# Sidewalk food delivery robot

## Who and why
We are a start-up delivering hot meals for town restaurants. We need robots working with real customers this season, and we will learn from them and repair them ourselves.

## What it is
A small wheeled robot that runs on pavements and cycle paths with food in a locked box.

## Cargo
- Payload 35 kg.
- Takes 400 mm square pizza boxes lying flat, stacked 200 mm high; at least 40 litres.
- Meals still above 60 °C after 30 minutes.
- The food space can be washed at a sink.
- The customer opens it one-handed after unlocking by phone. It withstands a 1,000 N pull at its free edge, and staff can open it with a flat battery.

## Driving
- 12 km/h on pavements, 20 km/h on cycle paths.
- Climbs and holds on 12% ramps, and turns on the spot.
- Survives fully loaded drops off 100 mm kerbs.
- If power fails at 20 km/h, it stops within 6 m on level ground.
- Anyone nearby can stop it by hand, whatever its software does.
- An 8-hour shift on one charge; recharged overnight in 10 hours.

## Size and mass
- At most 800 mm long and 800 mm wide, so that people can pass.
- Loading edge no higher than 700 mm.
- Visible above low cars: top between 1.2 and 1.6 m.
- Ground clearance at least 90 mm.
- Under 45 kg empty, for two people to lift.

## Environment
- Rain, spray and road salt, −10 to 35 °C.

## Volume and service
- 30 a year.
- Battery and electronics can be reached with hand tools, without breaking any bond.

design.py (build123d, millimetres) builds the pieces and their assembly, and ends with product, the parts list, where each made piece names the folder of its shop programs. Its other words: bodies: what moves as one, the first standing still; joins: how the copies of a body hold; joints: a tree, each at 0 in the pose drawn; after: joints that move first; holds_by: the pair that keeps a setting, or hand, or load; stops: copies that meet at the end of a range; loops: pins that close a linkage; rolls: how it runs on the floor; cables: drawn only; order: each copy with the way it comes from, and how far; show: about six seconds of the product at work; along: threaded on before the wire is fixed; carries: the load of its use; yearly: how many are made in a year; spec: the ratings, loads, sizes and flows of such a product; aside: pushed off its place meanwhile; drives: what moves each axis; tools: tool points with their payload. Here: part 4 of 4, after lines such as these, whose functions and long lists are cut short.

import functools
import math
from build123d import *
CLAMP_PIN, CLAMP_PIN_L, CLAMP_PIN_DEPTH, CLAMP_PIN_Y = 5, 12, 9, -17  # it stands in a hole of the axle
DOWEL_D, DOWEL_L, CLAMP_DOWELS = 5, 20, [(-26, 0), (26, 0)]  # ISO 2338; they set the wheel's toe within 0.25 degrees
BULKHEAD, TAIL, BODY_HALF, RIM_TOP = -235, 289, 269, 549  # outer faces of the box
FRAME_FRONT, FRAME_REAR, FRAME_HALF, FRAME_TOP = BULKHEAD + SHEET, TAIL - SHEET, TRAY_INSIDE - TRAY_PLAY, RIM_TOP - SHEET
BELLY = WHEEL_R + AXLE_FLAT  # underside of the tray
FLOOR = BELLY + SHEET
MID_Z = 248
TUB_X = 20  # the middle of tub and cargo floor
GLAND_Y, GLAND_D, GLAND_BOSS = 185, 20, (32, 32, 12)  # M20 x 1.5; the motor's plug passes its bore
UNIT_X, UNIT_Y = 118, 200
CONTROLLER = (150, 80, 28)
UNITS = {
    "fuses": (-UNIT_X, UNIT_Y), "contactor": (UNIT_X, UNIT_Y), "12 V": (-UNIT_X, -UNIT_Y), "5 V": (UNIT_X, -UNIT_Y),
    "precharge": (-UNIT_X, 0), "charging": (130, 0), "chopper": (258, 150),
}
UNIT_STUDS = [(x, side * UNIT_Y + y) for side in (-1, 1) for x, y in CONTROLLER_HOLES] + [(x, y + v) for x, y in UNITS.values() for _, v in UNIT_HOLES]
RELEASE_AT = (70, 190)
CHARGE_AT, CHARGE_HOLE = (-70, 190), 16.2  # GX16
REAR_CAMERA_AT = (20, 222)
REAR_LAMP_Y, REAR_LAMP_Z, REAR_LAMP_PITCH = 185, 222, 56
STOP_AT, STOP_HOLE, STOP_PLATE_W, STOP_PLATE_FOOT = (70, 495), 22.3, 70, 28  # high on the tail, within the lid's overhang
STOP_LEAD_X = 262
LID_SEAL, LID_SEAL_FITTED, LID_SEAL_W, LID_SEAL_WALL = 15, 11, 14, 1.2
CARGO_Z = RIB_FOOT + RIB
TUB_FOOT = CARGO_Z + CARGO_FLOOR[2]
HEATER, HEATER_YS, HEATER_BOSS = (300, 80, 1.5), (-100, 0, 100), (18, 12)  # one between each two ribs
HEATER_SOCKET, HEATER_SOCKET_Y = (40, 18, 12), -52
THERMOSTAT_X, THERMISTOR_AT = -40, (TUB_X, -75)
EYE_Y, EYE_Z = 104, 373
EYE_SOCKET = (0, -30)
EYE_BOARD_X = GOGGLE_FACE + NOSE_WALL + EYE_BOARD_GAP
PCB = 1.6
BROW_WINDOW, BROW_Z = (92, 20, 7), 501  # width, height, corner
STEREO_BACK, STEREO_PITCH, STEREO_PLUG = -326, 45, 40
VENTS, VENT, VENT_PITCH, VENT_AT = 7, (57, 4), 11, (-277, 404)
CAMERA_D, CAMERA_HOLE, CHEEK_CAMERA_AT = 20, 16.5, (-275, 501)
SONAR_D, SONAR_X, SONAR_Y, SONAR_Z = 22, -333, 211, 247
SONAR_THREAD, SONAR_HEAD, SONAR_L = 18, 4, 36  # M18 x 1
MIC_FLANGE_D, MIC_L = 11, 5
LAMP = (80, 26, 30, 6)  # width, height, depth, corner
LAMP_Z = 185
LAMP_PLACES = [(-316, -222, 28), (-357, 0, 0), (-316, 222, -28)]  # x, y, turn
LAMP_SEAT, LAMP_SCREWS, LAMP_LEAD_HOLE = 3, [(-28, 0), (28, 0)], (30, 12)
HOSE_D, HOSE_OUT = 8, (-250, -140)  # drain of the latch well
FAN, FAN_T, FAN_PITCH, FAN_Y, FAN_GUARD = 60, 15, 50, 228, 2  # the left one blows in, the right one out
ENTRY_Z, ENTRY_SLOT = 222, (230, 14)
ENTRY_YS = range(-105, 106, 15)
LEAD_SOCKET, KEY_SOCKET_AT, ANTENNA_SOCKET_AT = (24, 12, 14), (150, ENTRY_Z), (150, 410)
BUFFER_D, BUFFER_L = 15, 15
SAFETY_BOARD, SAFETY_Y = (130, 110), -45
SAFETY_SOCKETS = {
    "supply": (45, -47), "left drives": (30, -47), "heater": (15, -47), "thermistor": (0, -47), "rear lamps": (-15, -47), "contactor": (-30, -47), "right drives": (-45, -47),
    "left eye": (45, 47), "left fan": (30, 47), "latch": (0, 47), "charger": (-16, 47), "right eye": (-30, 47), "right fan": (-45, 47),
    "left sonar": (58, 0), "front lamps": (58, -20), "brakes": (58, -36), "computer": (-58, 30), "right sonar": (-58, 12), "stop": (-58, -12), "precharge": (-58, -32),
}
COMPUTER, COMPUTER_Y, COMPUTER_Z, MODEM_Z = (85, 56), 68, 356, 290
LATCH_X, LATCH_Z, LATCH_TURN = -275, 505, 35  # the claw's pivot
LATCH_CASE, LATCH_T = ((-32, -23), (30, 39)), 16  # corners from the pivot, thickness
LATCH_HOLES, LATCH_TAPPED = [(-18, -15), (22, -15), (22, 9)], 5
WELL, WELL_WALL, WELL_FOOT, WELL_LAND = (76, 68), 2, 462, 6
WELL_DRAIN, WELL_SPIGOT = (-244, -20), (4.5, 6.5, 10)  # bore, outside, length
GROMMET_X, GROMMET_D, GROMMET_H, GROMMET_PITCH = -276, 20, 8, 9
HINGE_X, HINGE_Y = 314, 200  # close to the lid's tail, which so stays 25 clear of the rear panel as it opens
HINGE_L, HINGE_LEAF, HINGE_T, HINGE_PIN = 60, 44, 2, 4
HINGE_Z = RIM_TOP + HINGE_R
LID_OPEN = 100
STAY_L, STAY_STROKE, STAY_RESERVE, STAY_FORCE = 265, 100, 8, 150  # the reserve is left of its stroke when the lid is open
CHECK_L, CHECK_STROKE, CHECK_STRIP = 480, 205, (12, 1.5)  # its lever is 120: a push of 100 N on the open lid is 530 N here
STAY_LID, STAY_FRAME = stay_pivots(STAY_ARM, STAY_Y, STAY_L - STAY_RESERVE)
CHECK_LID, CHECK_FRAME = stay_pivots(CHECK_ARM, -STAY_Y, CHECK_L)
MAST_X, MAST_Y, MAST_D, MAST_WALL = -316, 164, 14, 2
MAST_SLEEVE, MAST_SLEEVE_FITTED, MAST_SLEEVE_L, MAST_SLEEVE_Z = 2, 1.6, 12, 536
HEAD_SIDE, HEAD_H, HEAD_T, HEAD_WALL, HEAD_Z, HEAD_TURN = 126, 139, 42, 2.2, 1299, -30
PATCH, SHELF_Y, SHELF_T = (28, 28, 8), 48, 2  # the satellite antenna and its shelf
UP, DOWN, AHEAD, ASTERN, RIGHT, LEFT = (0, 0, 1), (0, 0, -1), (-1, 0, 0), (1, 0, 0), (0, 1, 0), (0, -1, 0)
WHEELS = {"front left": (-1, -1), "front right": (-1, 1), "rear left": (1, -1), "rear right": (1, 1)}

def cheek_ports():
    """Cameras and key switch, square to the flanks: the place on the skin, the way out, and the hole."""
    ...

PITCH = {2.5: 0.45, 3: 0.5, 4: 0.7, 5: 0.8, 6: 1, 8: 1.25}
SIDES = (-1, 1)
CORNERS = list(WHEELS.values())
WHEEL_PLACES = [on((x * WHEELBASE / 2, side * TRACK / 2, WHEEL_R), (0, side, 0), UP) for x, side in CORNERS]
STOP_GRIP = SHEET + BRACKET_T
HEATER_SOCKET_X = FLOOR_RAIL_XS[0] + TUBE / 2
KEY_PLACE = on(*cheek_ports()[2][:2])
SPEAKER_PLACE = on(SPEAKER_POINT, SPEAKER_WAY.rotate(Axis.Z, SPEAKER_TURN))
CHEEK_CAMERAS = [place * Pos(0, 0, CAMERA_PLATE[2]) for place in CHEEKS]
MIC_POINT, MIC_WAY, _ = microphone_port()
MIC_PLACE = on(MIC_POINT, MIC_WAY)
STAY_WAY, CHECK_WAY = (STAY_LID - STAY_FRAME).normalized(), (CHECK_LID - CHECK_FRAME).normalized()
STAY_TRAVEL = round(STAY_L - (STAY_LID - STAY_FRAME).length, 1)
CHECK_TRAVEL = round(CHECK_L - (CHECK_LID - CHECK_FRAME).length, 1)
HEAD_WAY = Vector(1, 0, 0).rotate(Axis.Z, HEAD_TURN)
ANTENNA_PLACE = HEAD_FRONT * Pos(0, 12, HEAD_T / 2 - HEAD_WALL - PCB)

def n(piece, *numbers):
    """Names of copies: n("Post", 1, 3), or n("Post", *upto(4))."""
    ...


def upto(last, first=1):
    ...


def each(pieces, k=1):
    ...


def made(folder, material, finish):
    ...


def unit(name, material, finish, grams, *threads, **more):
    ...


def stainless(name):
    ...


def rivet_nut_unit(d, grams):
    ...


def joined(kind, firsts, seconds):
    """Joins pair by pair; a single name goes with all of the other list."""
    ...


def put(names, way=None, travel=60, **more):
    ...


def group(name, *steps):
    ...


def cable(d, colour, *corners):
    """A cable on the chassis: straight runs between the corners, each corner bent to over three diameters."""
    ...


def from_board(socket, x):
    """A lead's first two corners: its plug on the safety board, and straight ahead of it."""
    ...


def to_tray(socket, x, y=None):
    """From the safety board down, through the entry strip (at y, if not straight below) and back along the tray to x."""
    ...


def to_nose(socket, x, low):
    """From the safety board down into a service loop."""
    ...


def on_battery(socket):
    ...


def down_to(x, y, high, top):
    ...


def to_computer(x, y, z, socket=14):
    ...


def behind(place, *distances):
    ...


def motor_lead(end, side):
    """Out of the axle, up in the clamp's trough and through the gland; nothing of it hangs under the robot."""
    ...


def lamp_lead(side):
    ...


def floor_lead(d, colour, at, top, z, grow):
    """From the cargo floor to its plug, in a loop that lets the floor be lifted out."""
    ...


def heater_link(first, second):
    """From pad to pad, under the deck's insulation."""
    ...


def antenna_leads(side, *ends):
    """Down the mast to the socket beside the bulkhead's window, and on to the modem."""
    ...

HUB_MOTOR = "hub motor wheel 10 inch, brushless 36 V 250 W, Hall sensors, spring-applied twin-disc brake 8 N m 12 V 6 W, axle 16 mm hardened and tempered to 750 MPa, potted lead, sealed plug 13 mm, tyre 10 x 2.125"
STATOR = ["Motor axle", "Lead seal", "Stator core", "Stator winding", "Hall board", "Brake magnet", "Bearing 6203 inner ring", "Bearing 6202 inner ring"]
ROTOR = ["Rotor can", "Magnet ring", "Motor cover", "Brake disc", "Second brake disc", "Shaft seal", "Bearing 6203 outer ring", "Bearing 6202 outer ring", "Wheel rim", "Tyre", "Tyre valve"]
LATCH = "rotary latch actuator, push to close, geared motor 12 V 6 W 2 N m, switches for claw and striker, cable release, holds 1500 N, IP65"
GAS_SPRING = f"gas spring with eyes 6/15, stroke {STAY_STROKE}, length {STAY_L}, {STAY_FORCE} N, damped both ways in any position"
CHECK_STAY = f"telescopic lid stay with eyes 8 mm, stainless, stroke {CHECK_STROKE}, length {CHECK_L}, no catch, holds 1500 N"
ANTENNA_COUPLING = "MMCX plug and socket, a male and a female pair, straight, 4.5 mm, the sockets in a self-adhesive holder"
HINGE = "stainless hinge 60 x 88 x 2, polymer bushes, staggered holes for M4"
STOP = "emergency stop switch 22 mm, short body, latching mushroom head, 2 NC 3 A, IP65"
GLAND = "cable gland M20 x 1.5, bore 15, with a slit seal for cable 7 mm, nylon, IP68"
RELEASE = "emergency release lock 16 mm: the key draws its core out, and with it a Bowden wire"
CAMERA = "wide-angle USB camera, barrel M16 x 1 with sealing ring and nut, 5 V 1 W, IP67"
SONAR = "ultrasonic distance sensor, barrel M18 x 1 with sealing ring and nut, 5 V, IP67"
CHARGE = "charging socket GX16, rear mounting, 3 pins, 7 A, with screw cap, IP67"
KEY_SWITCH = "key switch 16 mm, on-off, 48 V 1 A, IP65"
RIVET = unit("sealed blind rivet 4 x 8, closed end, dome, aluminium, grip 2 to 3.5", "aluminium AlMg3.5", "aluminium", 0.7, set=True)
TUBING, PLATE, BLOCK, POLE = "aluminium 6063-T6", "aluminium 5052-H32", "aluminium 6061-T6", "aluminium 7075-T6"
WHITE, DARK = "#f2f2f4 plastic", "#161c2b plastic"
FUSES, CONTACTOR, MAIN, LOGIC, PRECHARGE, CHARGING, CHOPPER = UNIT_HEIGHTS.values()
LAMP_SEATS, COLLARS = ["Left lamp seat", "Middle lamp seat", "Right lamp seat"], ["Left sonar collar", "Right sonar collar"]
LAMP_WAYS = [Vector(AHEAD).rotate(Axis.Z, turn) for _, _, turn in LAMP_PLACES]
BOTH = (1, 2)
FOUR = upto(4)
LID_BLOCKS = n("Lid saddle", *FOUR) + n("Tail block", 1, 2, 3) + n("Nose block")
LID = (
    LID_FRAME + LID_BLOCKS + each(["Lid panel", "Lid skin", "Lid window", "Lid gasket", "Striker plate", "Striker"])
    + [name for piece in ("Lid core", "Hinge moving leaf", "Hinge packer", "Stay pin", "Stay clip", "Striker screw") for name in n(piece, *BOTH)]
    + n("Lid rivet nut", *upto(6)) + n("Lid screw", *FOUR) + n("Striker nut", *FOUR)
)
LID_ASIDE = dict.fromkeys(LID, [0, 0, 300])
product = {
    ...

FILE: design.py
    "pieces": {
        **{name: made(name.lower().replace(" ", "_"), material, finish) for names, material, finish in [
            (["Sill", "Post", "Side rail", "Cross rail", "Hinge rail", "Floor rail", "Floor rib", "Mast post", "Latch post", "Battery bearer"], TUBING, "aluminium"),
            (["Axle beam", "Axle seat", "Axle clamp", "Gland boss", "Latch bracket", "Stay lug"], BLOCK, "aluminium"),
            (["Lid rail", "Lid spine", "Lid arm", "Left lid tube", "Right lid tube", "Front lid tube", "Stay boss"], BLOCK, "aluminium"),
            (["Mast"], POLE, "aluminium"),
            (["Tray", "Bulkhead", "Stop plate", "Battery strap", "Cargo floor", "Carrier", "Hinge packer", "Striker plate"], PLATE, "aluminium"),
            (["Nose shell", "Side panel", "Rear panel", "Advertising panel", "Skirt panel", "Rim", "Lid panel"], "ASA", WHITE),
            (["Camera plate"], "ASA", "#e2e2e6 plastic"),
            (["Tub"], "PP", "#c8ccd0 plastic"),  # food grade
            (["Front bar"], "ASA", "#b4b2b0 plastic"),
            (["Lid skin"], "ASA", "#7fcdee plastic"),
            (["Goggle panel"], "acrylic", DARK),
            (["Brow window"], "acrylic", "clear"),  # colourless optical grade, 92 % in the visible and the near infrared
            (["Camera cradle"], "PA12", "black plastic"),  # dyed, so that the window shows dark and mirrors nothing
            (["Mouth trim"], "resin", DARK),
            (["Lid window"], "resin", "#59636b plastic"),
            (["Eye diffuser"], "resin", "#a9c8ee plastic"),
            (["Shell block", "Fan duct", "Filter drawer", "Mast socket", "Mast head front", "Mast head back", "Latch well", "Lid saddle", "Tail block", "Nose block"], "PA12", WHITE),
            (["Left sonar collar", "Right sonar collar", "Left lamp seat", "Middle lamp seat", "Right lamp seat"], "PA12", WHITE),
            (["Floor spacer"], "acetal (POM)", "black plastic"),
            (["Striker", "Stay bush"], "stainless steel 304", "stainless steel"),
            (["Tub gasket", "Well gasket", "Nose gasket", "Speaker gasket", "Battery pad"], "foam", "#303236 foam"),  # closed-cell EPDM sponge
            (["Air filter"], "foam", "#303236 foam"),  # open-cell polyurethane
            (["Floor insulation", "Deck insulation", "Lid core"], "foam", "#e6dfae foam"),  # closed-cell
            (["Side insulation", "Front insulation", "Middle insulation", "Corner insulation", "Rear insulation"], "foam", "#c8ccd0 foam"),  # closed-cell, sold faced with aluminium foil
            (["Safety board", "Eye board"], "FR4", "green"),
        ] for name in names},
        "Motor axle": unit(HUB_MOTOR, "alloy steel 42CrMo4", "zinc steel", 190),  # 325 MPa in the kerb drop, 650 if two wheels take it all
        "Lead seal": unit(HUB_MOTOR, "rubber EPDM", "black rubber", 0.4),
        "Stator core": unit(HUB_MOTOR, "electrical steel M400-50A", "steel", 860),
        "Stator winding": unit(HUB_MOTOR, "copper", "copper", 300),
        "Hall board": unit(HUB_MOTOR, "FR4", "green plastic", 5),
        "Brake magnet": unit(HUB_MOTOR, "mild steel S235", "zinc steel", 380),
        **dict.fromkeys(["Brake disc", "Second brake disc"], unit(HUB_MOTOR, "phenolic laminate", "#5a4a3a plastic", 15)),
        "Bearing 6203 inner ring": unit(HUB_MOTOR, "bearing steel 100Cr6", "steel", 22),
        "Bearing 6203 outer ring": unit(HUB_MOTOR, "bearing steel 100Cr6", "steel", 43),
        "Bearing 6202 inner ring": unit(HUB_MOTOR, "bearing steel 100Cr6", "steel", 15),
        "Bearing 6202 outer ring": unit(HUB_MOTOR, "bearing steel 100Cr6", "steel", 30),
        "Rotor can": unit(HUB_MOTOR, "mild steel S235", "black paint", 400),
        "Magnet ring": unit(HUB_MOTOR, "neodymium magnet", "nickel", 230),
        "Motor cover": unit(HUB_MOTOR, "aluminium A380", "aluminium", 150),
        "Shaft seal": unit(HUB_MOTOR, "rubber NBR", "black rubber", 7),
        "Wheel rim": unit(HUB_MOTOR, "aluminium A380", "aluminium", 303),
        "Tyre": unit(HUB_MOTOR, "rubber NR", "black rubber", 440),
        "Tyre valve": unit(HUB_MOTOR, "brass", "black plastic", 5),
        "Battery": unit("lithium-ion battery pack 36 V 24 Ah, 10S7P, with 50 A protection board, thermistor, charge port with common minus and keyed sockets", "lithium-ion cells", "#2458b8 plastic", 3500),
        "Motor controller": unit("dual brushless motor controller 36 V, 2 x 20 A, field-oriented, regenerative, Hall inputs, brake terminals", "aluminium", "black anodised aluminium", 260),
        "Fuse block": unit("fuse block 58 V, main fuse 50 A and three branch fuses", "PA6", "black plastic", 90),
        "Contactor": unit("DC contactor 48 V 80 A with auxiliary contact, coil 12 V 3 W", "PA6", "grey plastic", 140),
        "Main converter": unit("DC-DC converter 36 V to 12 V 10 A, potted", "aluminium", "aluminium", 240),
        "Logic converter": unit("DC-DC converter 36 V to 5 V 5 A, potted", "aluminium", "aluminium", 100),
        "Precharge relay": unit("precharge relay 60 V 5 A with resistor 22 ohm 25 W, coil 12 V 0.5 W", "PA6", "grey plastic", 50),
        "Charge guard": unit("blocking diode 60 V 10 A with in-line fuse 7.5 A, potted", "PA6", "black plastic", 35),
        "Brake chopper": unit("regeneration clamp 42.3 V with resistor 2.2 ohm, 800 W for 5 s", "aluminium", "aluminium", 160),
        "Computer": unit("single-board computer 5 V 12 W with heat sink, USB hub and audio amplifier", "FR4", "#1f6b3a plastic", 85),
        "Modem": unit("LTE modem board with satellite receiver and inertial sensor, USB 5 V 3 W", "FR4", "#20407a plastic", 45),
        "Antenna": unit("LTE antenna board 70 x 45", "FR4", "green plastic", 10),
        "Satellite antenna": unit("active GNSS patch antenna 28 x 28 x 8 with ground plane, 3.3 V, lead with MMCX plug", "FR4", "#d8d2c0 plastic", 16),
        "Antenna socket": unit(ANTENNA_COUPLING, "PA6", "black plastic", 4),
        "Antenna plug": unit(ANTENNA_COUPLING, "brass", "brass", 0.8),
        "Key lead socket": unit("keyed two-pole plug and socket, 60 V 3 A, in a self-adhesive holder", "PA6", "black plastic", 4),
        "Heater socket": unit("keyed four-pole plug and socket, 60 V 9 A, in a self-adhesive holder", "PA6", "black plastic", 9),
        "Camera": unit(CAMERA, "aluminium", "black plastic", 18, (True, 16, 1, [0, 0, 0], [0, 0, -12])),
        "Camera nut": unit(CAMERA, "aluminium", "black plastic", 1, (False, 16, 1, [0, 0, 0], [0, 0, 3])),
        "Stereo camera": unit("stereo depth camera 90 x 25 x 25, USB 5 V 3 W", "aluminium", "dark grey paint", 72, *[(False, 3, 0.5, [s * STEREO_PITCH / 2, 0, 0], [s * STEREO_PITCH / 2, 0, 6]) for s in SIDES]),
        "Ultrasonic sensor": unit(SONAR, "ABS", "black plastic", 15, (True, SONAR_THREAD, 1, [0, 0, -SONAR_HEAD], [0, 0, -SONAR_L])),
        "Sonar nut": unit(SONAR, "PA6", "black plastic", 1, (False, SONAR_THREAD, 1, [0, 0, 0], [0, 0, 4])),
        "Front lamp": unit("LED lamp module 12 V 3 W, three lenses, IP67", "PC", "#ffffff plastic", 45, *[(False, 3, 0.5, [u, v, -LAMP[2]], [u, v, 6 - LAMP[2]]) for u, v in LAMP_SCREWS]),
        "Rear lamp": unit("LED marker lamp, red, 12 V 0.5 W, IP67", "PC", "red plastic", 15),
        "Speaker": unit("waterproof loudspeaker 40 mm, 8 ohm, 1 W", "zinc steel", "black plastic", 11),
        "Microphone": unit("waterproof electret microphone 6 mm in a flanged holder", "aluminium", "aluminium", 0.8),
        "Fan": unit("fan 60 mm, 12 V 1.8 W, IP55", "PBT", "black plastic", 35),
        "Fan guard": unit("finger guard 60 mm, plastic", "PA6", "black plastic", 4),
        "Heater pad": unit("silicone heater pad 300 x 80, 12 V 20 W, with 70 C thermostat and thermal fuse", "silicone", "#c8501e rubber", 50),
        "Temperature sensor": unit("NTC temperature sensor 10 k, surface type", "aluminium", "black plastic", 2),
        "Latch case": unit(LATCH, "PA6-GF30", "black plastic", 105, *[(False, 4, PITCH[4], [u, w, LATCH_T / 2], [u, w, LATCH_T / 2 - LATCH_TAPPED]) for u, w in LATCH_HOLES]),
        "Claw": unit(LATCH, "stainless steel 420", "stainless steel", 20),
        "Well grommet": unit("slit rubber grommet 20 mm for two cables, EPDM", "rubber EPDM", "black rubber", 3),
        "Drain valve": unit("duckbill drain valve, snap-in for a 10 mm hole, EPDM", "rubber EPDM", "black rubber", 0.6),
        "Drawer screw": unit("knurled thumb screw M4 x 8, with collar, head 16 x 9.5", "stainless steel 303", "stainless steel", 8.4, (True, 4, PITCH[4], [0, 0, 0], [0, 0, -8])),
        "Release lock": unit(RELEASE, "zinc", "chrome", 28, (True, 16, 1, [0, 0, 0], [0, 0, -12])),
        "Release lock nut": unit(RELEASE, "brass", "nickel", 3, (False, 16, 1, [0, 0, 0], [0, 0, 3])),
        "Stay pin": unit("pivot pin 8 mm for gas spring eyes, M6 x 10, hexagon 13, grooved for an E-clip", "stainless steel 304", "stainless steel", 13, (True, 6, PITCH[6], [0, 0, 0], [0, 0, -10])),
        "Axle pin": unit(f"spring pin ISO 8752 {CLAMP_PIN} x {CLAMP_PIN_L}, stainless", "stainless spring steel 301", "stainless steel", 1.2),
        "Gas spring tube": unit(GAS_SPRING, "mild steel S235", "black paint", 70),
        "Gas spring rod": unit(GAS_SPRING, "steel C45", "chrome", 36),
        "Stay link": unit(CHECK_STAY, "stainless steel 304", "stainless steel", 44),
        "Stay slide": unit(CHECK_STAY, "stainless steel 304", "stainless steel", 27),
        "Hinge fixed leaf": unit(HINGE, "stainless steel 304", "stainless steel", 52),
        "Hinge moving leaf": unit(HINGE, "stainless steel 304", "stainless steel", 45),
        "Stop button body": unit(STOP, "PA6", "black plastic", 14, (True, 22, 1.5, [0, 0, -0.5], [0, 0, -11])),
        "Stop button head": unit(STOP, "PA6", "red plastic", 14),
        "Stop button nut": unit(STOP, "PA6", "grey plastic", 4, (False, 22, 1.5, [0, 0, -STOP_GRIP], [0, 0, -STOP_GRIP - 6])),
        "Stop button contacts": unit(STOP, "PA6", "grey plastic", 16),
        "Charge socket": unit(CHARGE, "zinc", "nickel", 12, (True, 16, 1, [0, 0, 0], [0, 0, 11])),
        "Charge socket nut": unit(CHARGE, "brass", "nickel", 1.4, (False, 16, 1, [0, 0, 0], [0, 0, 2])),
        "Charge socket cap": unit(CHARGE, "zinc", "nickel", 6, (False, 16, 1, [0, 0, 3], [0, 0, 9.5])),
        "Key switch": unit(KEY_SWITCH, "zinc", "chrome", 28, (True, 16, 1, [0, 0, 0], [0, 0, -12])),
        "Key switch nut": unit(KEY_SWITCH, "brass", "nickel", 3, (False, 16, 1, [0, 0, 0], [0, 0, 3])),
        "Cable gland": unit(GLAND, "PA6", "black plastic", 9, (True, GLAND_D, 1.5, [0, 0, 0], [0, 0, -8])),
        "Lid gasket": unit(f"soft hollow D seal {LID_SEAL_W} x {LID_SEAL}, EPDM sponge, 0.04 N/mm at a quarter's squeeze, self-adhesive, joined into a ring", "rubber EPDM", "black rubber", 64, flexible=True),
        "Cable entry strip": unit("split cable entry strip 242 x 26, fifteen slit grommets, IP54", "TPE", "grey rubber", 36),
        "Tray bond": unit("polyurethane adhesive sealant, injected", "TPU", "grey rubber", 6.5),
        "Carrier mount": unit("rubber buffer mount 15 x 15 M4, stud 10 mm and tapped hole", "zinc steel", "black rubber", 7.6, (True, 4, 0.7, [0, 0, 0], [0, 0, -10]), (False, 4, 0.7, [0, 0, BUFFER_L], [0, 0, BUFFER_L - 5])),
        "Mast sleeve": unit(f"rubber sleeve EPDM 14 x 18, {MAST_SLEEVE_L} long", "rubber EPDM", "#b4b4b6 rubber", 1.4),
        "Hinge shim": unit("shim washer 4.3 x 12 x 0.5", "stainless steel 304", "stainless steel", 0.4),
        **dict.fromkeys(["Hinge rivet nut", "Lid rivet nut", "Strap rivet nut"], rivet_nut_unit(4, 1.4)),
        "Floor rivet nut": rivet_nut_unit(5, 2),
        **dict.fromkeys(["Bearer rivet", "Bulkhead rivet", "Tail rivet"], RIVET),
        # Machine screws and plain nuts go in with a thread locker that is safe on plastics, and seals the threads; clamp screws 8 N m, stay pins 6 N m, stay screws 3 N m.
        **{name: stainless(size) for size, names in {
            "ISO4762 M8x30": ["Clamp screw"], "ISO7380 M6x20": ["Stay screw"], "ISO4762 M2.5x6": ["Computer screw"], "ISO4017 M6x80": ["Mast screw"],
            "ISO7380 M5x12": ["Socket screw"], "ISO7380 M5x16": ["Bracket screw"], "ISO7380 M5x25": ["Cargo floor screw"], f"ISO2338 {DOWEL_D}x{DOWEL_L}": ["Clamp dowel"],
            "ISO7380 M4x6": ["Carrier screw"], "ISO7380 M4x8": ["Rear lamp screw"], "ISO7380 M4x10": ["Nose screw"],
            "ISO7380 M4x14": ["Latch screw", "Strap screw"], "ISO7380 M4x16": ["Hinge screw", "Lid screw", "Striker screw"], "ISO7380 M4x25": ["Fan screw"],
            "ISO7380 M3x6": ["Board screw"], "ISO7380 M3x8": ["Lamp screw", "Camera screw"],
            "TAPPING 2.9x9.5": ["Eye screw"], "TAPPING 2.9x16": ["Head screw"], "ISO7089 M6": ["Stay washer"], "DIN6799 6": ["Stay clip"],
            "ISO4032 M5": ["Striker nut"], "ISO10511 M4": ["Unit nut"],
            "CLINCH M4": ["Rear lamp nut", "Bulkhead nut", "Drawer nut"], "STUD M4x10": ["Unit stud"],
            "STANDOFF M3x8": ["Board standoff"], "STANDOFF M2.5x8": ["Computer standoff"],
        }.items() for name in names},
        "Block insert": {"bought": "INSERT M4x8"},
        "Fan insert": {"bought": "INSERT M4x8"},
        "Socket insert": {"bought": "INSERT M5x8"},
        "Mast screw insert": {"bought": "INSERT M6x10"},
    },
    "bodies": {
        "chassis": ["Tray-1"],
        **{f"{wheel} wheel": each(ROTOR, k) for k, wheel in enumerate(WHEELS, 1)},
        "lid": LID,
        "claw": ["Claw-1"],
        "stay tube": ["Gas spring tube-1"],
        "stay rod": ["Gas spring rod-1"],
        "check slide": ["Stay slide-1"],
        "check link": ["Stay link-1"],
    },
    "joins": [
        # TIG welds, dressed flush where a panel lies
        *joined("weld", n("Sill", 1, 2, 1, 2), n("Axle beam", 1, 1, 2, 2)),
        *joined("weld", n("Post", *FOUR), n("Sill", 1, 2, 1, 2)),
        *joined("weld", n("Side rail", 1, 1, 2, 2, 3, 3, 4, 4), n("Post", 1, 3, 2, 4, 1, 3, 2, 4)),
        *joined("weld", n("Cross rail", 1, 1, 2, 2, 3, 3) + n("Hinge rail", 1, 1), n("Post", 1, 2, 3, 4, 1, 2, 3, 4)),
        *joined("weld", n("Floor rail", 1, 1, 2, 2), n("Side rail", 1, 2, 1, 2)),
        *joined("weld", n("Cross rail", 1, 3, 1, 3), n("Mast post", 1, 1) + n("Latch post", 1, 1)),
        *joined("weld", each(["Lid spine", "Lid arm", "Left lid tube"]), "Lid rail-1"),
        *joined("weld", n("Front lid tube", 1, 1, 2, 2), each(["Left lid tube", "Lid spine", "Lid spine", "Right lid tube"])),
        *joined("weld", each(["Right lid tube", "Stay boss"]), each(["Lid arm", "Left lid tube"])),
        *joined("weld", n("Battery bearer", 1, 2, 1, 2), n("Axle beam", 1, 1, 2, 2)),
        *joined("weld", n("Gland boss", *FOUR), n("Axle beam", 1, 1, 2, 2)),
        *joined("weld", n("Axle seat", *FOUR), n("Axle beam", 1, 1, 2, 2)),  # held down on the web; a fillet of 3 along each flange, with the arc on the seat
        *joined("weld", n("Stay lug", *BOTH) + n("Stop plate"), n("Side rail", 3, 4) + n("Hinge rail")),
        # Rivet nuts, set with a pulling tool
        *joined("crimp", n("Hinge rivet nut", *FOUR), "Hinge rail-1"),
        *joined("crimp", n("Floor rivet nut", *upto(8)), n("Floor rail", 1, 1, 1, 1, 2, 2, 2, 2)),
        *joined("crimp", n("Strap rivet nut", *FOUR), n("Battery bearer", 1, 1, 2, 2)),
        *joined("crimp", n("Lid rivet nut", *upto(6)), n("Lid rail", 1, 1, 1, 1) + n("Lid spine", 1, 1)),
        # Self-clinching parts: under the press the sheet flows into a groove, which holds and seals them without interference
        *joined("press", n("Unit stud", *upto(len(UNIT_STUDS))) + n("Rear lamp nut", *FOUR), "Tray-1"),
        *joined("press", n("Bulkhead nut", *FOUR) + n("Drawer nut", *BOTH), "Bulkhead-1"),
        *joined("press", n("Board standoff", *FOUR) + n("Computer standoff", *upto(8)), "Carrier-1"),
        # Knurled inserts, melted in
        *joined("press", n("Block insert", *upto(6)), n("Shell block", *upto(6))),
        *joined("press", n("Fan insert", *upto(8)), n("Fan duct", 1, 1, 1, 1, 2, 2, 2, 2)),
        *joined("press", n("Socket insert", *BOTH) + n("Mast screw insert"), "Mast socket-1"),
        # Spring pins in drilled holes, dowels in reamed ones, and a split housing drawn shut
        *joined("press", n("Axle pin", *FOUR), n("Axle clamp", *FOUR)),
        *joined("press", n("Clamp dowel", *upto(8)), n("Axle clamp", 1, 1, 2, 2, 3, 3, 4, 4)),
        *joined("clamp", each(["Mast head front", "Mast head back"]), "Mast-1"),
        *joined("snap", n("Drain valve", *FOUR), "Tray-1"),
        # The tub lifts out
        ["Tub-1", "Cargo floor-1", "rests"],
        # Hook-and-loop tape: the wall insulation peels off, to reach the screws and windows behind it
        *joined("glue", n("Side insulation", *BOTH) + each(["Front insulation", "Middle insulation", "Corner insulation", "Rear insulation"]), n("Side rail", 3, 4) + n("Cross rail", 1, 1, 1, 2)),
        # Adhesive, injected between frame and tray; it also fills the tray's folded corners
        *joined("glue", n("Tray bond", *FOUR), n("Sill", *BOTH) + n("Side rail", *BOTH)),
        *joined("glue", n("Tray bond", *FOUR), "Tray-1"),
        # A fillet of sealant along the beams' edges, laid once the clamps are tight: seat, beam, tray and axle bear metal on metal, masked from the powder
        *joined("glue", n("Axle beam", *BOTH), "Tray-1"),
        # Bonded with elastic polyurethane or acrylic tape, the floor's ribs and the lid's blocks with epoxy, heaters and sensor with silicone; the bond line has no thickness here
        *joined("glue", each(["Antenna", "Satellite antenna"]), "Mast head front-1"),
        *joined("glue", n("Battery pad", *BOTH), n("Battery bearer", *BOTH)),
        *joined("glue", n("Floor rail", *BOTH), "Floor insulation-1"),
        ["Heater socket-1", "Floor rail-1", "glue"],
        *joined("glue", n("Post", 3, 4) + n("Cross rail", 2) + n("Bulkhead") + n("Skirt panel", *BOTH) + n("Rear lamp", *BOTH), "Tray-1"),
        *joined("glue", n("Post", 1, 2) + n("Cross rail", 1, 3) + each(["Mast post", "Latch post", "Latch well", "Nose gasket", "Cable entry strip", "Key lead socket", "Antenna socket"]), "Bulkhead-1"),
        *joined("glue", each(["Well gasket", "Well grommet"]), "Latch well-1"),
        *joined("glue", n("Post", 3, 4) + n("Cross rail", 2) + n("Hinge rail"), "Rear panel-1"),
        *joined("glue", n("Shell block", *BOTH) + each(LAMP_SEATS), "Front bar-1"),
        *joined("glue", n("Shell block", *upto(6, 3)) + n("Camera plate", *BOTH) + each(COLLARS) + n("Fan duct", *BOTH), "Nose shell-1"),
        *joined("glue", each(["Goggle panel", "Mouth trim", "Brow window", "Camera cradle", "Speaker gasket", "Microphone", "Mast sleeve"]), "Nose shell-1"),
        ["Speaker-1", "Speaker gasket-1", "glue"],
        *joined("glue", n("Eye diffuser", *BOTH), "Goggle panel-1"),
        *joined("glue", n("Side panel", 1, 1, 2, 2), n("Post", 1, 3, 2, 4)),
        *joined("glue", n("Side panel", 1, 1, 2, 2), n("Side rail", 1, 3, 2, 4)),
        *joined("glue", n("Advertising panel", *BOTH), n("Side panel", *BOTH)),
        *joined("glue", n("Floor rib", *FOUR) + n("Heater pad", 1, 2, 3), "Cargo floor-1"),
        *joined("glue", n("Floor rib", *FOUR), "Deck insulation-1"),
        ["Temperature sensor-1", "Heater pad-1", "glue"],
        *joined("glue", ["Side rail-3", "Side rail-4", "Cross rail-3", "Hinge rail-1", "Tub gasket-1"] + n("Post", *FOUR), "Rim-1"),
        *joined("glue", each(["Lid rail", "Lid spine", "Left lid tube", "Right lid tube", "Lid skin", "Lid gasket"]) + n("Front lid tube", *BOTH) + n("Lid core", *BOTH), "Lid panel-1"),
        *joined("glue", LID_BLOCKS, n("Left lid tube", 1, 1) + n("Right lid tube", 1, 1) + n("Lid rail", 1, 1, 1) + n("Lid spine")),
        *joined("glue", LID_BLOCKS, "Lid skin-1"),
        ["Lid window-1", "Lid skin-1", "glue"],
    ],

    "joints": [
        *[{"name": wheel, "type": "hinge", "on": "chassis", "moves": f"{wheel} wheel", "at": list(place.position), "axis": list(LEFT)} for wheel, place in zip(WHEELS, WHEEL_PLACES)],
        {"name": "latch", "type": "hinge", "on": "chassis", "moves": "claw", "at": [LATCH_X, 0, LATCH_Z], "axis": list(LEFT), "range": [0, LATCH_TURN]},
        # A hand moves the lid. The gas spring bears 5.8 of its 7.5 N m when it is shut, and lifts it from about 10 degrees on
        {"name": "lid", "type": "hinge", "on": "chassis", "moves": "lid", "at": [HINGE_X, 0, HINGE_Z], "axis": list(RIGHT), "range": [0, LID_OPEN], "after": {"latch": LATCH_TURN}, "holds_by": "hand"},
        {"name": "stay swing", "type": "hinge", "on": "chassis", "moves": "stay rod", "at": list(STAY_FRAME), "axis": list(LEFT)},
        {"name": "stay stroke", "type": "slide", "on": "stay rod", "moves": "stay tube", "at": list(STAY_LID), "axis": list(STAY_WAY), "range": [round(STAY_TRAVEL - STAY_STROKE, 1), STAY_TRAVEL]},
        {"name": "check swing", "type": "hinge", "on": "chassis", "moves": "check slide", "at": list(CHECK_FRAME), "axis": list(LEFT)},
        {"name": "check stroke", "type": "slide", "on": "check slide", "moves": "check link", "at": list(CHECK_LID), "axis": list(CHECK_WAY), "range": [round(CHECK_TRAVEL - CHECK_STROKE, 1), CHECK_TRAVEL]},
    ],
    "loops": [{"between": ["stay tube", "lid"], "at": list(STAY_LID), "axis": list(RIGHT)}, {"between": ["check link", "lid"], "at": list(CHECK_LID), "axis": list(RIGHT)}],
    "stops": [{"joint": "lid", "at": 0, "between": ["Lid gasket-1", "Rim-1"]}, {"joint": "lid", "at": LID_OPEN, "between": ["Stay link-1", "Stay slide-1"]}],
    "drives": [
        # Direct drive; 2550 degrees a second is 20 km/h. The controllers slow it by regeneration. Without current the four spring brakes
        # give 32 N m, twice what holds the loaded robot on 18 %. They stop it in 1.6 m from the pavement's 12 km/h, and from the cycle path's
        # 20 km/h in 4.5 m on the level, 6.2 m down 10 % and 8.9 m down 18 %.
        *[{"joint": wheel, "by": [f"Stator core-{k}", f"Magnet ring-{k}"], "rated": 4, "peak": 12, "speed": 2550, "brake": True} for k, wheel in enumerate(WHEELS, 1)],
        {"joint": "latch", "by": ["Latch case-1", "Claw-1"], "rated": 0.66, "peak": 2, "speed": 350, "brake": False},
    ],
    "rolls": {"along": list(AHEAD), "wheels": [[wheel, f"Tyre-{k}"] for k, wheel in enumerate(WHEELS, 1)]},
    "tools": [{"on": "Cargo floor-1", "at": [TUB_X, 0, TUB_FOOT], "payload_kg": 35}],
    "carries": [{"on": ["Cargo floor-1"], "newtons": 345}],
    # 36 V, 50 A: battery, main fuse, contactor (40 A branch), two controllers, 6 mm2; each controller drives the two hub motors
    #   of its side, 18 A in the phases at peak torque and 10 A at most from the battery each, by a cable of three phases
    #   of 1.5 mm2, five Hall wires and two brake wires through the axle. The precharge relay bridges the contactor with 22 ohm
    #   (1.9 A) for a second before it closes. The chopper, on the controllers' side, burns what a full or cut-off pack cannot take.
    # 12 V, 10 A: main converter to the safety board, which switches the three heaters (5 A), lamps (0.9 A), eyes (0.3 A), fans (0.3 A), latch (0.5 A),
    #   the coils of contactor (0.25 A) and precharge relay, and the four brakes (2 A to lift, then held at half voltage; through the controllers' brake terminals).
    #   Supply, heater and thermistor each have a plug that fits no other socket; the board's like sockets have like pins.
    # Stop circuit: contactor and brakes are fed through the stop button's first contact and a self-holding relay on the safety board.
    #   The button, the board's watchdog or a loss of supply cuts the drives and applies the brakes; the computer stays up. Releasing the button
    #   starts nothing: only the operator's start picks the relay again. The board reads the button's second contact and the contactor's auxiliary one.
    #   It reads the brakes' line too. Stop button, contactor, brakes, precharge and charger each have a plug that fits no other socket.
    # 5 V, 2 A: regulator on the safety board, for the ultrasonic sensors and the latch's two switches; it drives off only with
    #   the striker in and the claw home. The board also reads the temperature sensor, and has serial lines to both controllers and,
    #   through a divider and a TTL buffer, to the computer.
    # 5 V, 5 A: logic converter to the computer; by USB to the four cameras and the modem; audio to speaker and microphone.
    #   Two coaxial leads run from the modem to the mobile and the satellite antenna.
    # The key switch wakes the battery's protection board. The charge socket (42 V, 5 A) feeds it through a 7.5 A fuse and a diode, so its pins are dead.
    #   The charger's plug bridges the third pin to minus; that opens the stop relay's coil, so drives stay cut and brakes applied while it is in.
    # Every lead to the nose shell has a loop that lets the shell stand 150 ahead while it is plugged in.
    "cables": [
        *[motor_lead(end, side) for end, side in CORNERS],
        cable(8, "red", on_battery("main"), (-140, -60, 200), *down_to(-130, 180, 200, FUSES)),  # with slack to lift the pack
        cable(8, "red", *down_to(-106, 224, 204, FUSES)[::-1], *down_to(106, 224, 204, CONTACTOR)),
        cable(7, "red", *down_to(106, 210, 202, CONTACTOR)[::-1], *down_to(20, 210, 202, CONTROLLER[2])),
        cable(7, "red", *down_to(130, 176, 202, CONTACTOR)[::-1], (130, -150, 202), *down_to(20, -200, 202, CONTROLLER[2])),
        cable(4, "red", *down_to(106, 178, 192, CONTACTOR)[::-1], (106, 135, 192), (-112, 135, 192), *down_to(-112, 15, 192, PRECHARGE)),
        cable(5, "red", *down_to(132, 196, 194, CONTACTOR)[::-1], *down_to(*UNITS["chopper"], 194, CHOPPER)),
        cable(5, "red", *down_to(-130, 218, 187, FUSES)[::-1], (-152, 170, 187), (-152, -170, 187), *down_to(-130, -215, 187, MAIN)),
        cable(4, "red", *down_to(-104, 196, 186, FUSES)[::-1], (-104, -140, 186), (106, -140, 186), *down_to(106, -190, 186, LOGIC)),
        cable(5, "red", (FRAME_REAR - 7.5, CHARGE_AT[0] + 2, CHARGE_AT[1]), (200, CHARGE_AT[0] + 2, CHARGE_AT[1]), *down_to(138, -15, CHARGE_AT[1], CHARGING)),
        cable(
            3, "yellow", *from_board("charger", -287), (-287, ENTRY_YS[-1], 250), (-258, ENTRY_YS[-1], ENTRY_Z), (-170, ENTRY_YS[-1], ENTRY_Z), (-135, 142, 209), (150, 142, 209),
            (175, 105, 205), (175, -95, 205), (245, CHARGE_AT[0] - 4, CHARGE_AT[1]), (FRAME_REAR - 7.5, CHARGE_AT[0] - 4, CHARGE_AT[1]),
        ),
        cable(5, "red", *down_to(140, 10, 185, CHARGING)[::-1], (140, 60, 185), on_battery("charge")),
        cable(4, "yellow", *to_tray("stop", -150, 75), (-100, 140, ENTRY_Z), (210, 140, ENTRY_Z), (STOP_LEAD_X, STOP_AT[0], ENTRY_Z), (STOP_LEAD_X, STOP_AT[0], STOP_AT[1] - 14)),
        cable(4, "yellow", *to_tray("contactor", -170), (-140, -15, 231), (-140, 128, 231), (UNIT_X, 128, 231), *down_to(UNIT_X, 180, 231, CONTACTOR)),
        cable(3, "yellow", *to_tray("precharge", -124, 15), (-124, 15, FLOOR + PRECHARGE)),
        cable(4, "yellow", *to_tray("brakes", -170, -105), (-145, -105, 230), *down_to(-48, -180, 230, CONTROLLER[2])),
        cable(4, "yellow", *down_to(48, -180, 228, CONTROLLER[2])[::-1], (130, -125, 228), (130, 120, 228), *down_to(48, 180, 228, CONTROLLER[2])),
        cable(6, "red", *to_tray("supply", -UNIT_X), *down_to(-UNIT_X, -185, ENTRY_Z, MAIN)),
        cable(4, "grey", *to_tray("left drives", -100), *down_to(-20, -UNIT_Y, ENTRY_Z, CONTROLLER[2])),
        cable(4, "grey", *to_tray("right drives", -160), (-130, 0, 226), (-110, 115, 227), (-95, 160, 227), *down_to(-20, UNIT_Y, 227, CONTROLLER[2])),
        *[cable(d, colour, *to_tray(socket, HEATER_SOCKET_X + 6), (HEATER_SOCKET_X + 6, SAFETY_Y - SAFETY_SOCKETS[socket][0], MID_Z - HEATER_SOCKET[1] / 2))
          for d, colour, socket in ((5, "red", "heater"), (3, "grey", "thermistor"))],
        floor_lead(5, "red", (THERMOSTAT_X, HEATER_YS[0] - 3), CARGO_Z - HEATER[2] - HEATER_BOSS[1], 245, 0),
        floor_lead(3, "grey", THERMISTOR_AT, CARGO_Z - HEATER[2] - 6, 252, 12),
        *[heater_link(*pair) for pair in zip(HEATER_YS, HEATER_YS[1:])],
        cable(3, "black", *to_tray("rear lamps", -190), (-160, -40, 231), (-95, -125, 231), (-60, -125, ENTRY_Z), (255, -125, ENTRY_Z), (255, -REAR_LAMP_Y - 2, REAR_LAMP_Z), (TAIL, -REAR_LAMP_Y - 2, REAR_LAMP_Z)),
        cable(3, "black", (TAIL, 2 - REAR_LAMP_Y, REAR_LAMP_Z), (270, 2 - REAR_LAMP_Y, REAR_LAMP_Z), (245, -150, 229), (245, 150, 229), (270, REAR_LAMP_Y, REAR_LAMP_Z), (TAIL, REAR_LAMP_Y, REAR_LAMP_Z)),
        cable(5, "red", *down_to(120, -180, 213, LOGIC)[::-1], (120, -132, 213), (-152, -132, 213), (-152, 45, 213), (-190, 45, ENTRY_Z), (-296, 45, ENTRY_Z), *to_computer(-296, 33, 342)),
        cable(4, "black", (TAIL - 28, *REAR_CAMERA_AT), (235, *REAR_CAMERA_AT), (160, 120, ENTRY_Z), (-100, 120, ENTRY_Z), (-150, 60, ENTRY_Z), (-306, 60, ENTRY_Z), *to_computer(-306, 103, 352)),
        cable(3, "blue", on_battery("key"), (-140, 60, 180), (-180, 90, ENTRY_Z), (-275, 90, ENTRY_Z), (-275, KEY_SOCKET_AT[0] - 6, ENTRY_Z), (BULKHEAD - LEAD_SOCKET[2], KEY_SOCKET_AT[0] - 6, ENTRY_Z)),
        cable(3, "blue", (BULKHEAD - LEAD_SOCKET[2], KEY_SOCKET_AT[0] + 6, ENTRY_Z), (-300, KEY_SOCKET_AT[0] + 6, ENTRY_Z), (-300, 185, 350), (-268, 190, 350), *behind(KEY_PLACE, 60, 26)),
        *[cable(3, "black", *to_nose(socket, -312, 235), (-328, s * 125, 235), (-330, s * EYE_Y, EYE_Z + EYE_SOCKET[1]), (EYE_BOARD_X + PCB, s * EYE_Y, EYE_Z + EYE_SOCKET[1]))
          for socket, s in (("left eye", -1), ("right eye", 1))],
        *[cable(2.5, "black", *to_nose(socket, -318, 250), (-308, s * 170, 250), (-288, s * 190, 352), (-288, s * (FAN_Y - 10), 352), (-288, s * (FAN_Y - 10), VENT_AT[1] - FAN / 2))
          for socket, s in (("left fan", -1), ("right fan", 1))],
        *[cable(3, "grey", *to_nose(socket, -298, 170), (-262, s * 160, 170), (-272, s * SONAR_Y, SONAR_Z), (SONAR_X + SONAR_L, s * SONAR_Y, SONAR_Z)) for socket, s in (("left sonar", -1), ("right sonar", 1))],
        cable(4, "orange", *from_board("latch", -290), (-290, -45, 410), (GROMMET_X + GROMMET_PITCH / 2, 0, 440), (GROMMET_X + GROMMET_PITCH / 2, 0, LATCH_Z + LATCH_CASE[0][1])),
        cable(3, "black", *to_nose("front lamps", -303, 195), (-296, 0, LAMP_Z), (LAMP_PLACES[1][0] + LAMP[2], 0, LAMP_Z)),
        *[lamp_lead(side) for side in SIDES],
        cable(3, "grey", *from_board("computer", -283), *to_computer(-283, 56, COMPUTER_Z + 24, 10)),
        cable(4, "black", *behind(CHEEK_CAMERAS[0], 28, 77), (-316, -160, 430), (-324, -40, 270), (-324, 33, 300), *to_computer(-324, 33, 368)),
        cable(4, "black", *behind(CHEEK_CAMERAS[1], 28, 74), (CHEEK_CAMERA_AT[0], 193, 440), (-305, 180, 300), (-298, 110, 300), *to_computer(-298, 103, 370)),
        cable(4, "black", (STEREO_BACK, STEREO_PLUG, BROW_Z), (-304, STEREO_PLUG, BROW_Z), (-312, 80, 270), (-312, STEREO_PLUG, 270), *to_computer(-304, STEREO_PLUG, 354)),
        cable(2.5, "white", *behind(SPEAKER_PLACE, 5.5, 45), (-322, -140, 290), (-328, 76, 290), *to_computer(-322, 76, COMPUTER_Z + 24, 10)),
        cable(1.5, "white", *behind(MIC_PLACE, MIC_L, 20), (-327, 66, 522), (-333, 70, 495), (-333, 60, 300), (-326, 84, 300), *to_computer(-326, 84, COMPUTER_Z + 24, 10)),
        cable(4, "black", *to_computer(-292, 103, 300)[::-1], *to_computer(-292, 103, 340)),
        *antenna_leads(-1, ANTENNA_PLACE.position),
        *antenna_leads(1, (MAST_X, MAST_Y + 1.6, HEAD_Z + SHELF_Y)),
        # The PTFE-lined Bowden cable from the latch to the release lock, and the well's drain hose
        cable(
            5, "yellow", (GROMMET_X - GROMMET_PITCH / 2, 0, LATCH_Z + LATCH_CASE[0][1]), (GROMMET_X - GROMMET_PITCH / 2, 0, 440), (-298, 20, 390), (-298, 30, ENTRY_Z),
            (-150, 30, ENTRY_Z), (-90, 150, 213), (165, 150, 213), (205, *RELEASE_AT), (TAIL - 26, *RELEASE_AT),
        ),
        cable(HOSE_D, "grey", (*WELL_DRAIN, WELL_FOOT - WELL_SPIGOT[2]), (*WELL_DRAIN, 428), (WELL_DRAIN[0], HOSE_OUT[1], 408), (WELL_DRAIN[0], HOSE_OUT[1], 240), (*HOSE_OUT, 170), (*HOSE_OUT, BELLY)),
    ],
    "order": [
        group(
            "frame", put(n("Axle beam")), put(n("Gland boss", *BOTH), UP), put(n("Axle seat", *BOTH), UP),
            put(n("Battery bearer", *BOTH), ASTERN), put(n("Axle beam", 2), ASTERN), put(n("Gland boss", 3, 4), UP), put(n("Axle seat", 3, 4), UP),
            put(n("Sill", *BOTH), UP), put(n("Post", *FOUR), UP), put(n("Side rail", 1, 3), LEFT), put(n("Side rail", 2, 4), RIGHT), put(n("Floor rail", *BOTH), UP, 320), put(n("Stay lug", *BOTH), UP),
            put(n("Cross rail", 1, 3), AHEAD), put(each(["Mast post", "Latch post"]), AHEAD), put(n("Cross rail", 2) + n("Hinge rail"), ASTERN), put(n("Stop plate"), ASTERN),
            put(n("Hinge rivet nut", *FOUR) + n("Floor rivet nut", *upto(8)) + n("Strap rivet nut", *FOUR), UP, 20), put(n("Heater socket"), ASTERN, 20),
        ),
        put(n("Tray")), put(n("Unit stud", *upto(len(UNIT_STUDS))), DOWN, 20), put(n("Rear lamp nut", *FOUR), AHEAD, 10), put(n("Drain valve", *FOUR), UP, 20),
        put(n("Motor controller", *BOTH) + each(["Fuse block", "Contactor", "Main converter", "Logic converter", "Precharge relay", "Charge guard", "Brake chopper"]), UP, 130),
        put(n("Unit nut", *upto(len(UNIT_STUDS))), UP, 20),
        # The frame goes in 1 mm ahead and is pushed back against the tail; the clamp holes line it up, and its rivet holes are drilled through the sheet's
        {"put": ["@frame"], "path": [[-1, 0, 0], [0, 0, 130]]},
        put(n("Bearer rivet", *upto(6)), DOWN, 20), put(n("Tail rivet", *BOTH), ASTERN, 20), put(n("Tray bond", *FOUR), in_place="poured"),
        put(n("Cable gland", *FOUR), UP, 40),
        *[put(each(STATOR + ROTOR, k), (0, side, 0), 90) for k, (_, side) in enumerate(CORNERS, 1)],
        *[group(f"clamp {k}", put(n("Axle clamp", k)), put(n("Axle pin", k) + n("Clamp dowel", 2 * k - 1, 2 * k), UP, 30)) for k in FOUR],
        *[put([f"@clamp {k}"], DOWN, 30) for k in FOUR], put(n("Clamp screw", *upto(16)), DOWN, 50),
        put(n("Charge socket"), AHEAD, 30), put(n("Charge socket nut"), ASTERN, 20), put(n("Charge socket cap"), ASTERN, 20),
        put(n("Rear lamp", *BOTH) + n("Camera", 3) + n("Release lock"), ASTERN, 40), put(n("Rear lamp screw", *FOUR), ASTERN, 20), put(n("Camera nut", 3) + n("Release lock nut"), AHEAD, 30),
        group(
            "front bar", put(n("Front bar")), put(each(LAMP_SEATS), ASTERN, 130), put(n("Shell block", *BOTH), ASTERN, 40), put(n("Block insert", *BOTH), ASTERN, 20),
            *[put(n("Front lamp", k), way, 50) for k, way in enumerate(LAMP_WAYS, 1)], *[put(n("Lamp screw", 2 * k - 1, 2 * k), -way, 15) for k, way in enumerate(LAMP_WAYS, 1)],
        ),
        group(
            "bulkhead", put(n("Bulkhead")), put(n("Bulkhead nut", *FOUR), ASTERN, 10), put(n("Drawer nut", *BOTH), AHEAD, 10),
            put(each(["Cable entry strip", "Nose gasket", "Key lead socket", "Antenna socket"]), AHEAD, 20),
            put(["@front bar"], AHEAD), put(n("Nose screw", *BOTH), ASTERN, 20),
        ),
        put(["@bulkhead"], AHEAD), put(n("Bulkhead rivet", *upto(8)), AHEAD, 20),
        put(n("Carrier mount", *FOUR), AHEAD, 20),
        group(
            "carrier", put(n("Carrier")), put(n("Board standoff", *FOUR) + n("Computer standoff", *upto(8)), ASTERN, 20),
            put(each(["Safety board", "Computer", "Modem"]), AHEAD, 30), put(n("Board screw", *FOUR) + n("Computer screw", *upto(8)), AHEAD, 30),
        ),
        put(["@carrier"], AHEAD), put(n("Carrier screw", *FOUR), AHEAD, 20),
        group("latch", put(n("Latch bracket")), put(each(["Latch case", "Claw"]), RIGHT, 30), put(n("Latch screw", 1, 2, 3), LEFT, 30)),
        group("well", put(n("Latch well")), put(each(["Well gasket", "Well grommet"]), UP, 90), put(["@latch"], UP, 90)),
        put(["@well"], AHEAD), put(n("Bracket screw", *BOTH), ASTERN, 40),
        group("socket", put(n("Mast socket")), put(n("Socket insert", *BOTH) + n("Mast screw insert"), ASTERN, 30)),
        put(["@socket"], AHEAD), put(n("Socket screw", *BOTH), ASTERN, 35),
        *[group(
            f"fan {k}", put(n("Fan duct", k)), put(n("Fan insert", *upto(4 * k, 4 * k - 3)), (0, -s, 0), 20),
            put(n("Fan guard", k), (0, -s, 0), 20), put(n("Fan", k), (0, -s, 0), 20), put(n("Fan screw", *upto(4 * k, 4 * k - 3)), (0, -s, 0), 30),
        ) for k, s in enumerate(SIDES, 1)],
        group("stereo camera", put(n("Camera cradle")), put(n("Stereo camera"), AHEAD), put(n("Camera screw", *BOTH), ASTERN, 20)),
        group(
            "nose", put(n("Nose shell")), put(n("Shell block", *upto(6, 3)), ASTERN, 40), put(n("Block insert", *upto(6, 3)), ASTERN, 20),
            put(each(["Goggle panel", "Mouth trim", "Brow window", *COLLARS]), AHEAD), put(n("Ultrasonic sensor", *BOTH), AHEAD), put(n("Sonar nut", *BOTH), ASTERN, 20),
            put(n("Microphone"), -MIC_WAY, 20), put(n("Eye diffuser", *BOTH), ASTERN, 150), put(n("Eye board", *BOTH), ASTERN, 150), put(n("Eye screw", *upto(6)), ASTERN, 20), put(["@stereo camera"], ASTERN, 150),
            *[put([name], way, 10) for name, (_, way, _) in zip(n("Camera plate", *BOTH), cheek_ports())],
            *[put([name], way, 40) for name, (_, way, _) in zip(n("Camera", *BOTH) + n("Key switch"), cheek_ports())],
            *[put([name], -way, 30) for name, (_, way, _) in zip(n("Camera nut", *BOTH) + n("Key switch nut"), cheek_ports())],
            put(n("Speaker gasket"), RIGHT, 30), put(n("Speaker"), RIGHT, 30), put(n("Mast sleeve"), UP, 20), put(["@fan 1"], RIGHT, 30), put(["@fan 2"], LEFT, 30),
        ),
        put(["@nose"], AHEAD, 150), put(n("Nose screw", *upto(6, 3)), ASTERN, 20),
        # The mast's leads drop through its socket with their plugs on, and are plugged in through the bulkhead's right upper window
        group(
            "mast", put(n("Mast head front")), put(each(["Antenna", "Satellite antenna", "Mast"]), HEAD_WAY, 40), put(n("Mast head back"), HEAD_WAY, 40), put(n("Head screw", *FOUR), HEAD_WAY, 40),
        ),
        put(["@mast"], UP, 130), put(n("Mast screw"), ASTERN, 90), {"put": n("Antenna plug", *BOTH), "path": [[-10, 0, 0], [0, -50, 0], [0, 0, 50], [100, 0, 0], [0, 0, 150]]},
        put(n("Rear panel"), ASTERN), put(n("Tail rivet", *upto(8, 3)), ASTERN, 20), put(n("Side panel"), LEFT, 15), put(n("Side panel", 2), RIGHT, 15),
        put(n("Side insulation"), RIGHT, 40), put(n("Side insulation", 2), LEFT, 40), put(each(["Front insulation", "Middle insulation", "Corner insulation"]), ASTERN, 40), put(n("Rear insulation"), AHEAD, 40),
        put(n("Floor insulation"), UP, 320),
        put(each(["Stop button body", "Stop button head"]), ASTERN, 40), put(n("Stop button nut"), AHEAD, 30), put(n("Stop button contacts"), AHEAD, 30),
        put(n("Rim"), UP), put(n("Tub gasket") + n("Hinge shim", *FOUR), UP),
        # Filters, battery, floor and tub go in through the rim, and come out that way for service; tub and filters need no tool
        *[group(f"filter {k}", put(n("Filter drawer", k)), put(n("Air filter", k), (0, s, 0), 20)) for k, s in enumerate(SIDES, 1)],
        *[{"put": [name], "path": [[120, 0, 0], [0, -s * 50, 0], [0, 0, 200]]} for k, s in enumerate(SIDES, 1) for name in (f"@filter {k}", f"Drawer screw-{k}")],
        put(n("Battery pad", *BOTH), UP, 30), put(n("Battery"), UP, 400), put(n("Battery strap", *BOTH), UP, 400), put(n("Strap screw", *FOUR), UP, 20),
        put(n("Floor spacer", *upto(8)), UP, 30),
        group("cargo floor", put(n("Cargo floor")), put(n("Floor rib", *FOUR) + n("Heater pad", 1, 2, 3), DOWN, 20), put(n("Temperature sensor"), DOWN, 20), put(n("Deck insulation"), DOWN, 30)),
        put(["@cargo floor"], UP, 300), put(n("Cargo floor screw", *upto(8)), UP, 45), put(n("Tub"), UP, 280),
        group(
            "lid frame", put(n("Lid rail")), put(each(["Lid spine", "Lid arm", "Left lid tube"]), AHEAD), put(n("Right lid tube"), AHEAD), put(n("Front lid tube", *BOTH), AHEAD), put(n("Stay boss"), LEFT, 20),
            put(n("Lid rivet nut", *upto(6)), DOWN, 20), put(LID_BLOCKS, UP, 30),
            put(n("Stay pin"), LEFT, 20), put(each(["Stay link", "Stay slide"]), LEFT, 20), put(n("Stay pin", 2), RIGHT, 20), put(each(["Gas spring tube", "Gas spring rod"]), RIGHT, 20), put(n("Stay clip", *BOTH), DOWN, 40),
        ),
        group("lid skin", put(n("Lid skin")), put(n("Lid window"), DOWN)),
        group("striker", put(n("Striker")), put(n("Striker nut", *BOTH), UP, 30), put(n("Striker plate"), UP, 30), put(n("Striker nut", 3, 4), UP, 30)),
        group(
            "lid", put(n("Lid panel")), put(["@lid frame"], UP), put(n("Lid core", *BOTH), UP),
            put(["@lid skin"], UP), put(n("Hinge packer", *BOTH) + n("Lid gasket"), DOWN, 10),
            put(["@striker"], DOWN), put(n("Striker screw", *BOTH), DOWN, 20), *[put(each(["Hinge fixed leaf", "Hinge moving leaf"], k), DOWN) for k in BOTH],
            put(n("Lid screw", *FOUR), DOWN, 20, aside=dict.fromkeys(n("Hinge fixed leaf", *BOTH), [HINGE_LEAF, 0, -HINGE_LEAF])),
            *[{"put": n("Stay bush", k), "path": [[0, s * 8, 0], [0, 0, -30]]} for k, s in enumerate(SIDES, 1)],
        ),
        put(["@lid"], UP, aside={"Claw-1": [-8, 0, 0]}),
        put(n("Hinge screw", *FOUR), UP, 30, aside=LID_ASIDE),
        *[{"put": n(piece, k), "path": [[0, -s * travel, 0], [0, 0, 60]], "aside": LID_ASIDE} for k, s in enumerate(SIDES, 1) for piece, travel in (("Stay washer", 10), ("Stay screw", 25))],
        put(each(["Advertising panel", "Skirt panel"]), LEFT, 15), put(each(["Advertising panel", "Skirt panel"], 2), RIGHT, 15),
    ],
    "show": [
        {"light": True, "seconds": 0.3},
        {"move": {"roll": 785}, "seconds": 2},
        {"move": {"latch": LATCH_TURN}, "seconds": 0.4},
        {"move": {"lid": LID_OPEN}, "seconds": 1.2},
        {"move": {"lid": 0}, "seconds": 1.2},
        {"move": {"latch": 0}, "seconds": 0.4},
        {"move": {"roll": 0}, "seconds": 1.5},
    ],
    "spec": {"size": [691, 712, 1369], "grams": 37500, "volts": 36, "watts": 100, "run_hours": 8, "hot": dict.fromkeys(n("Heater pad", 1, 2, 3), 70)},
}
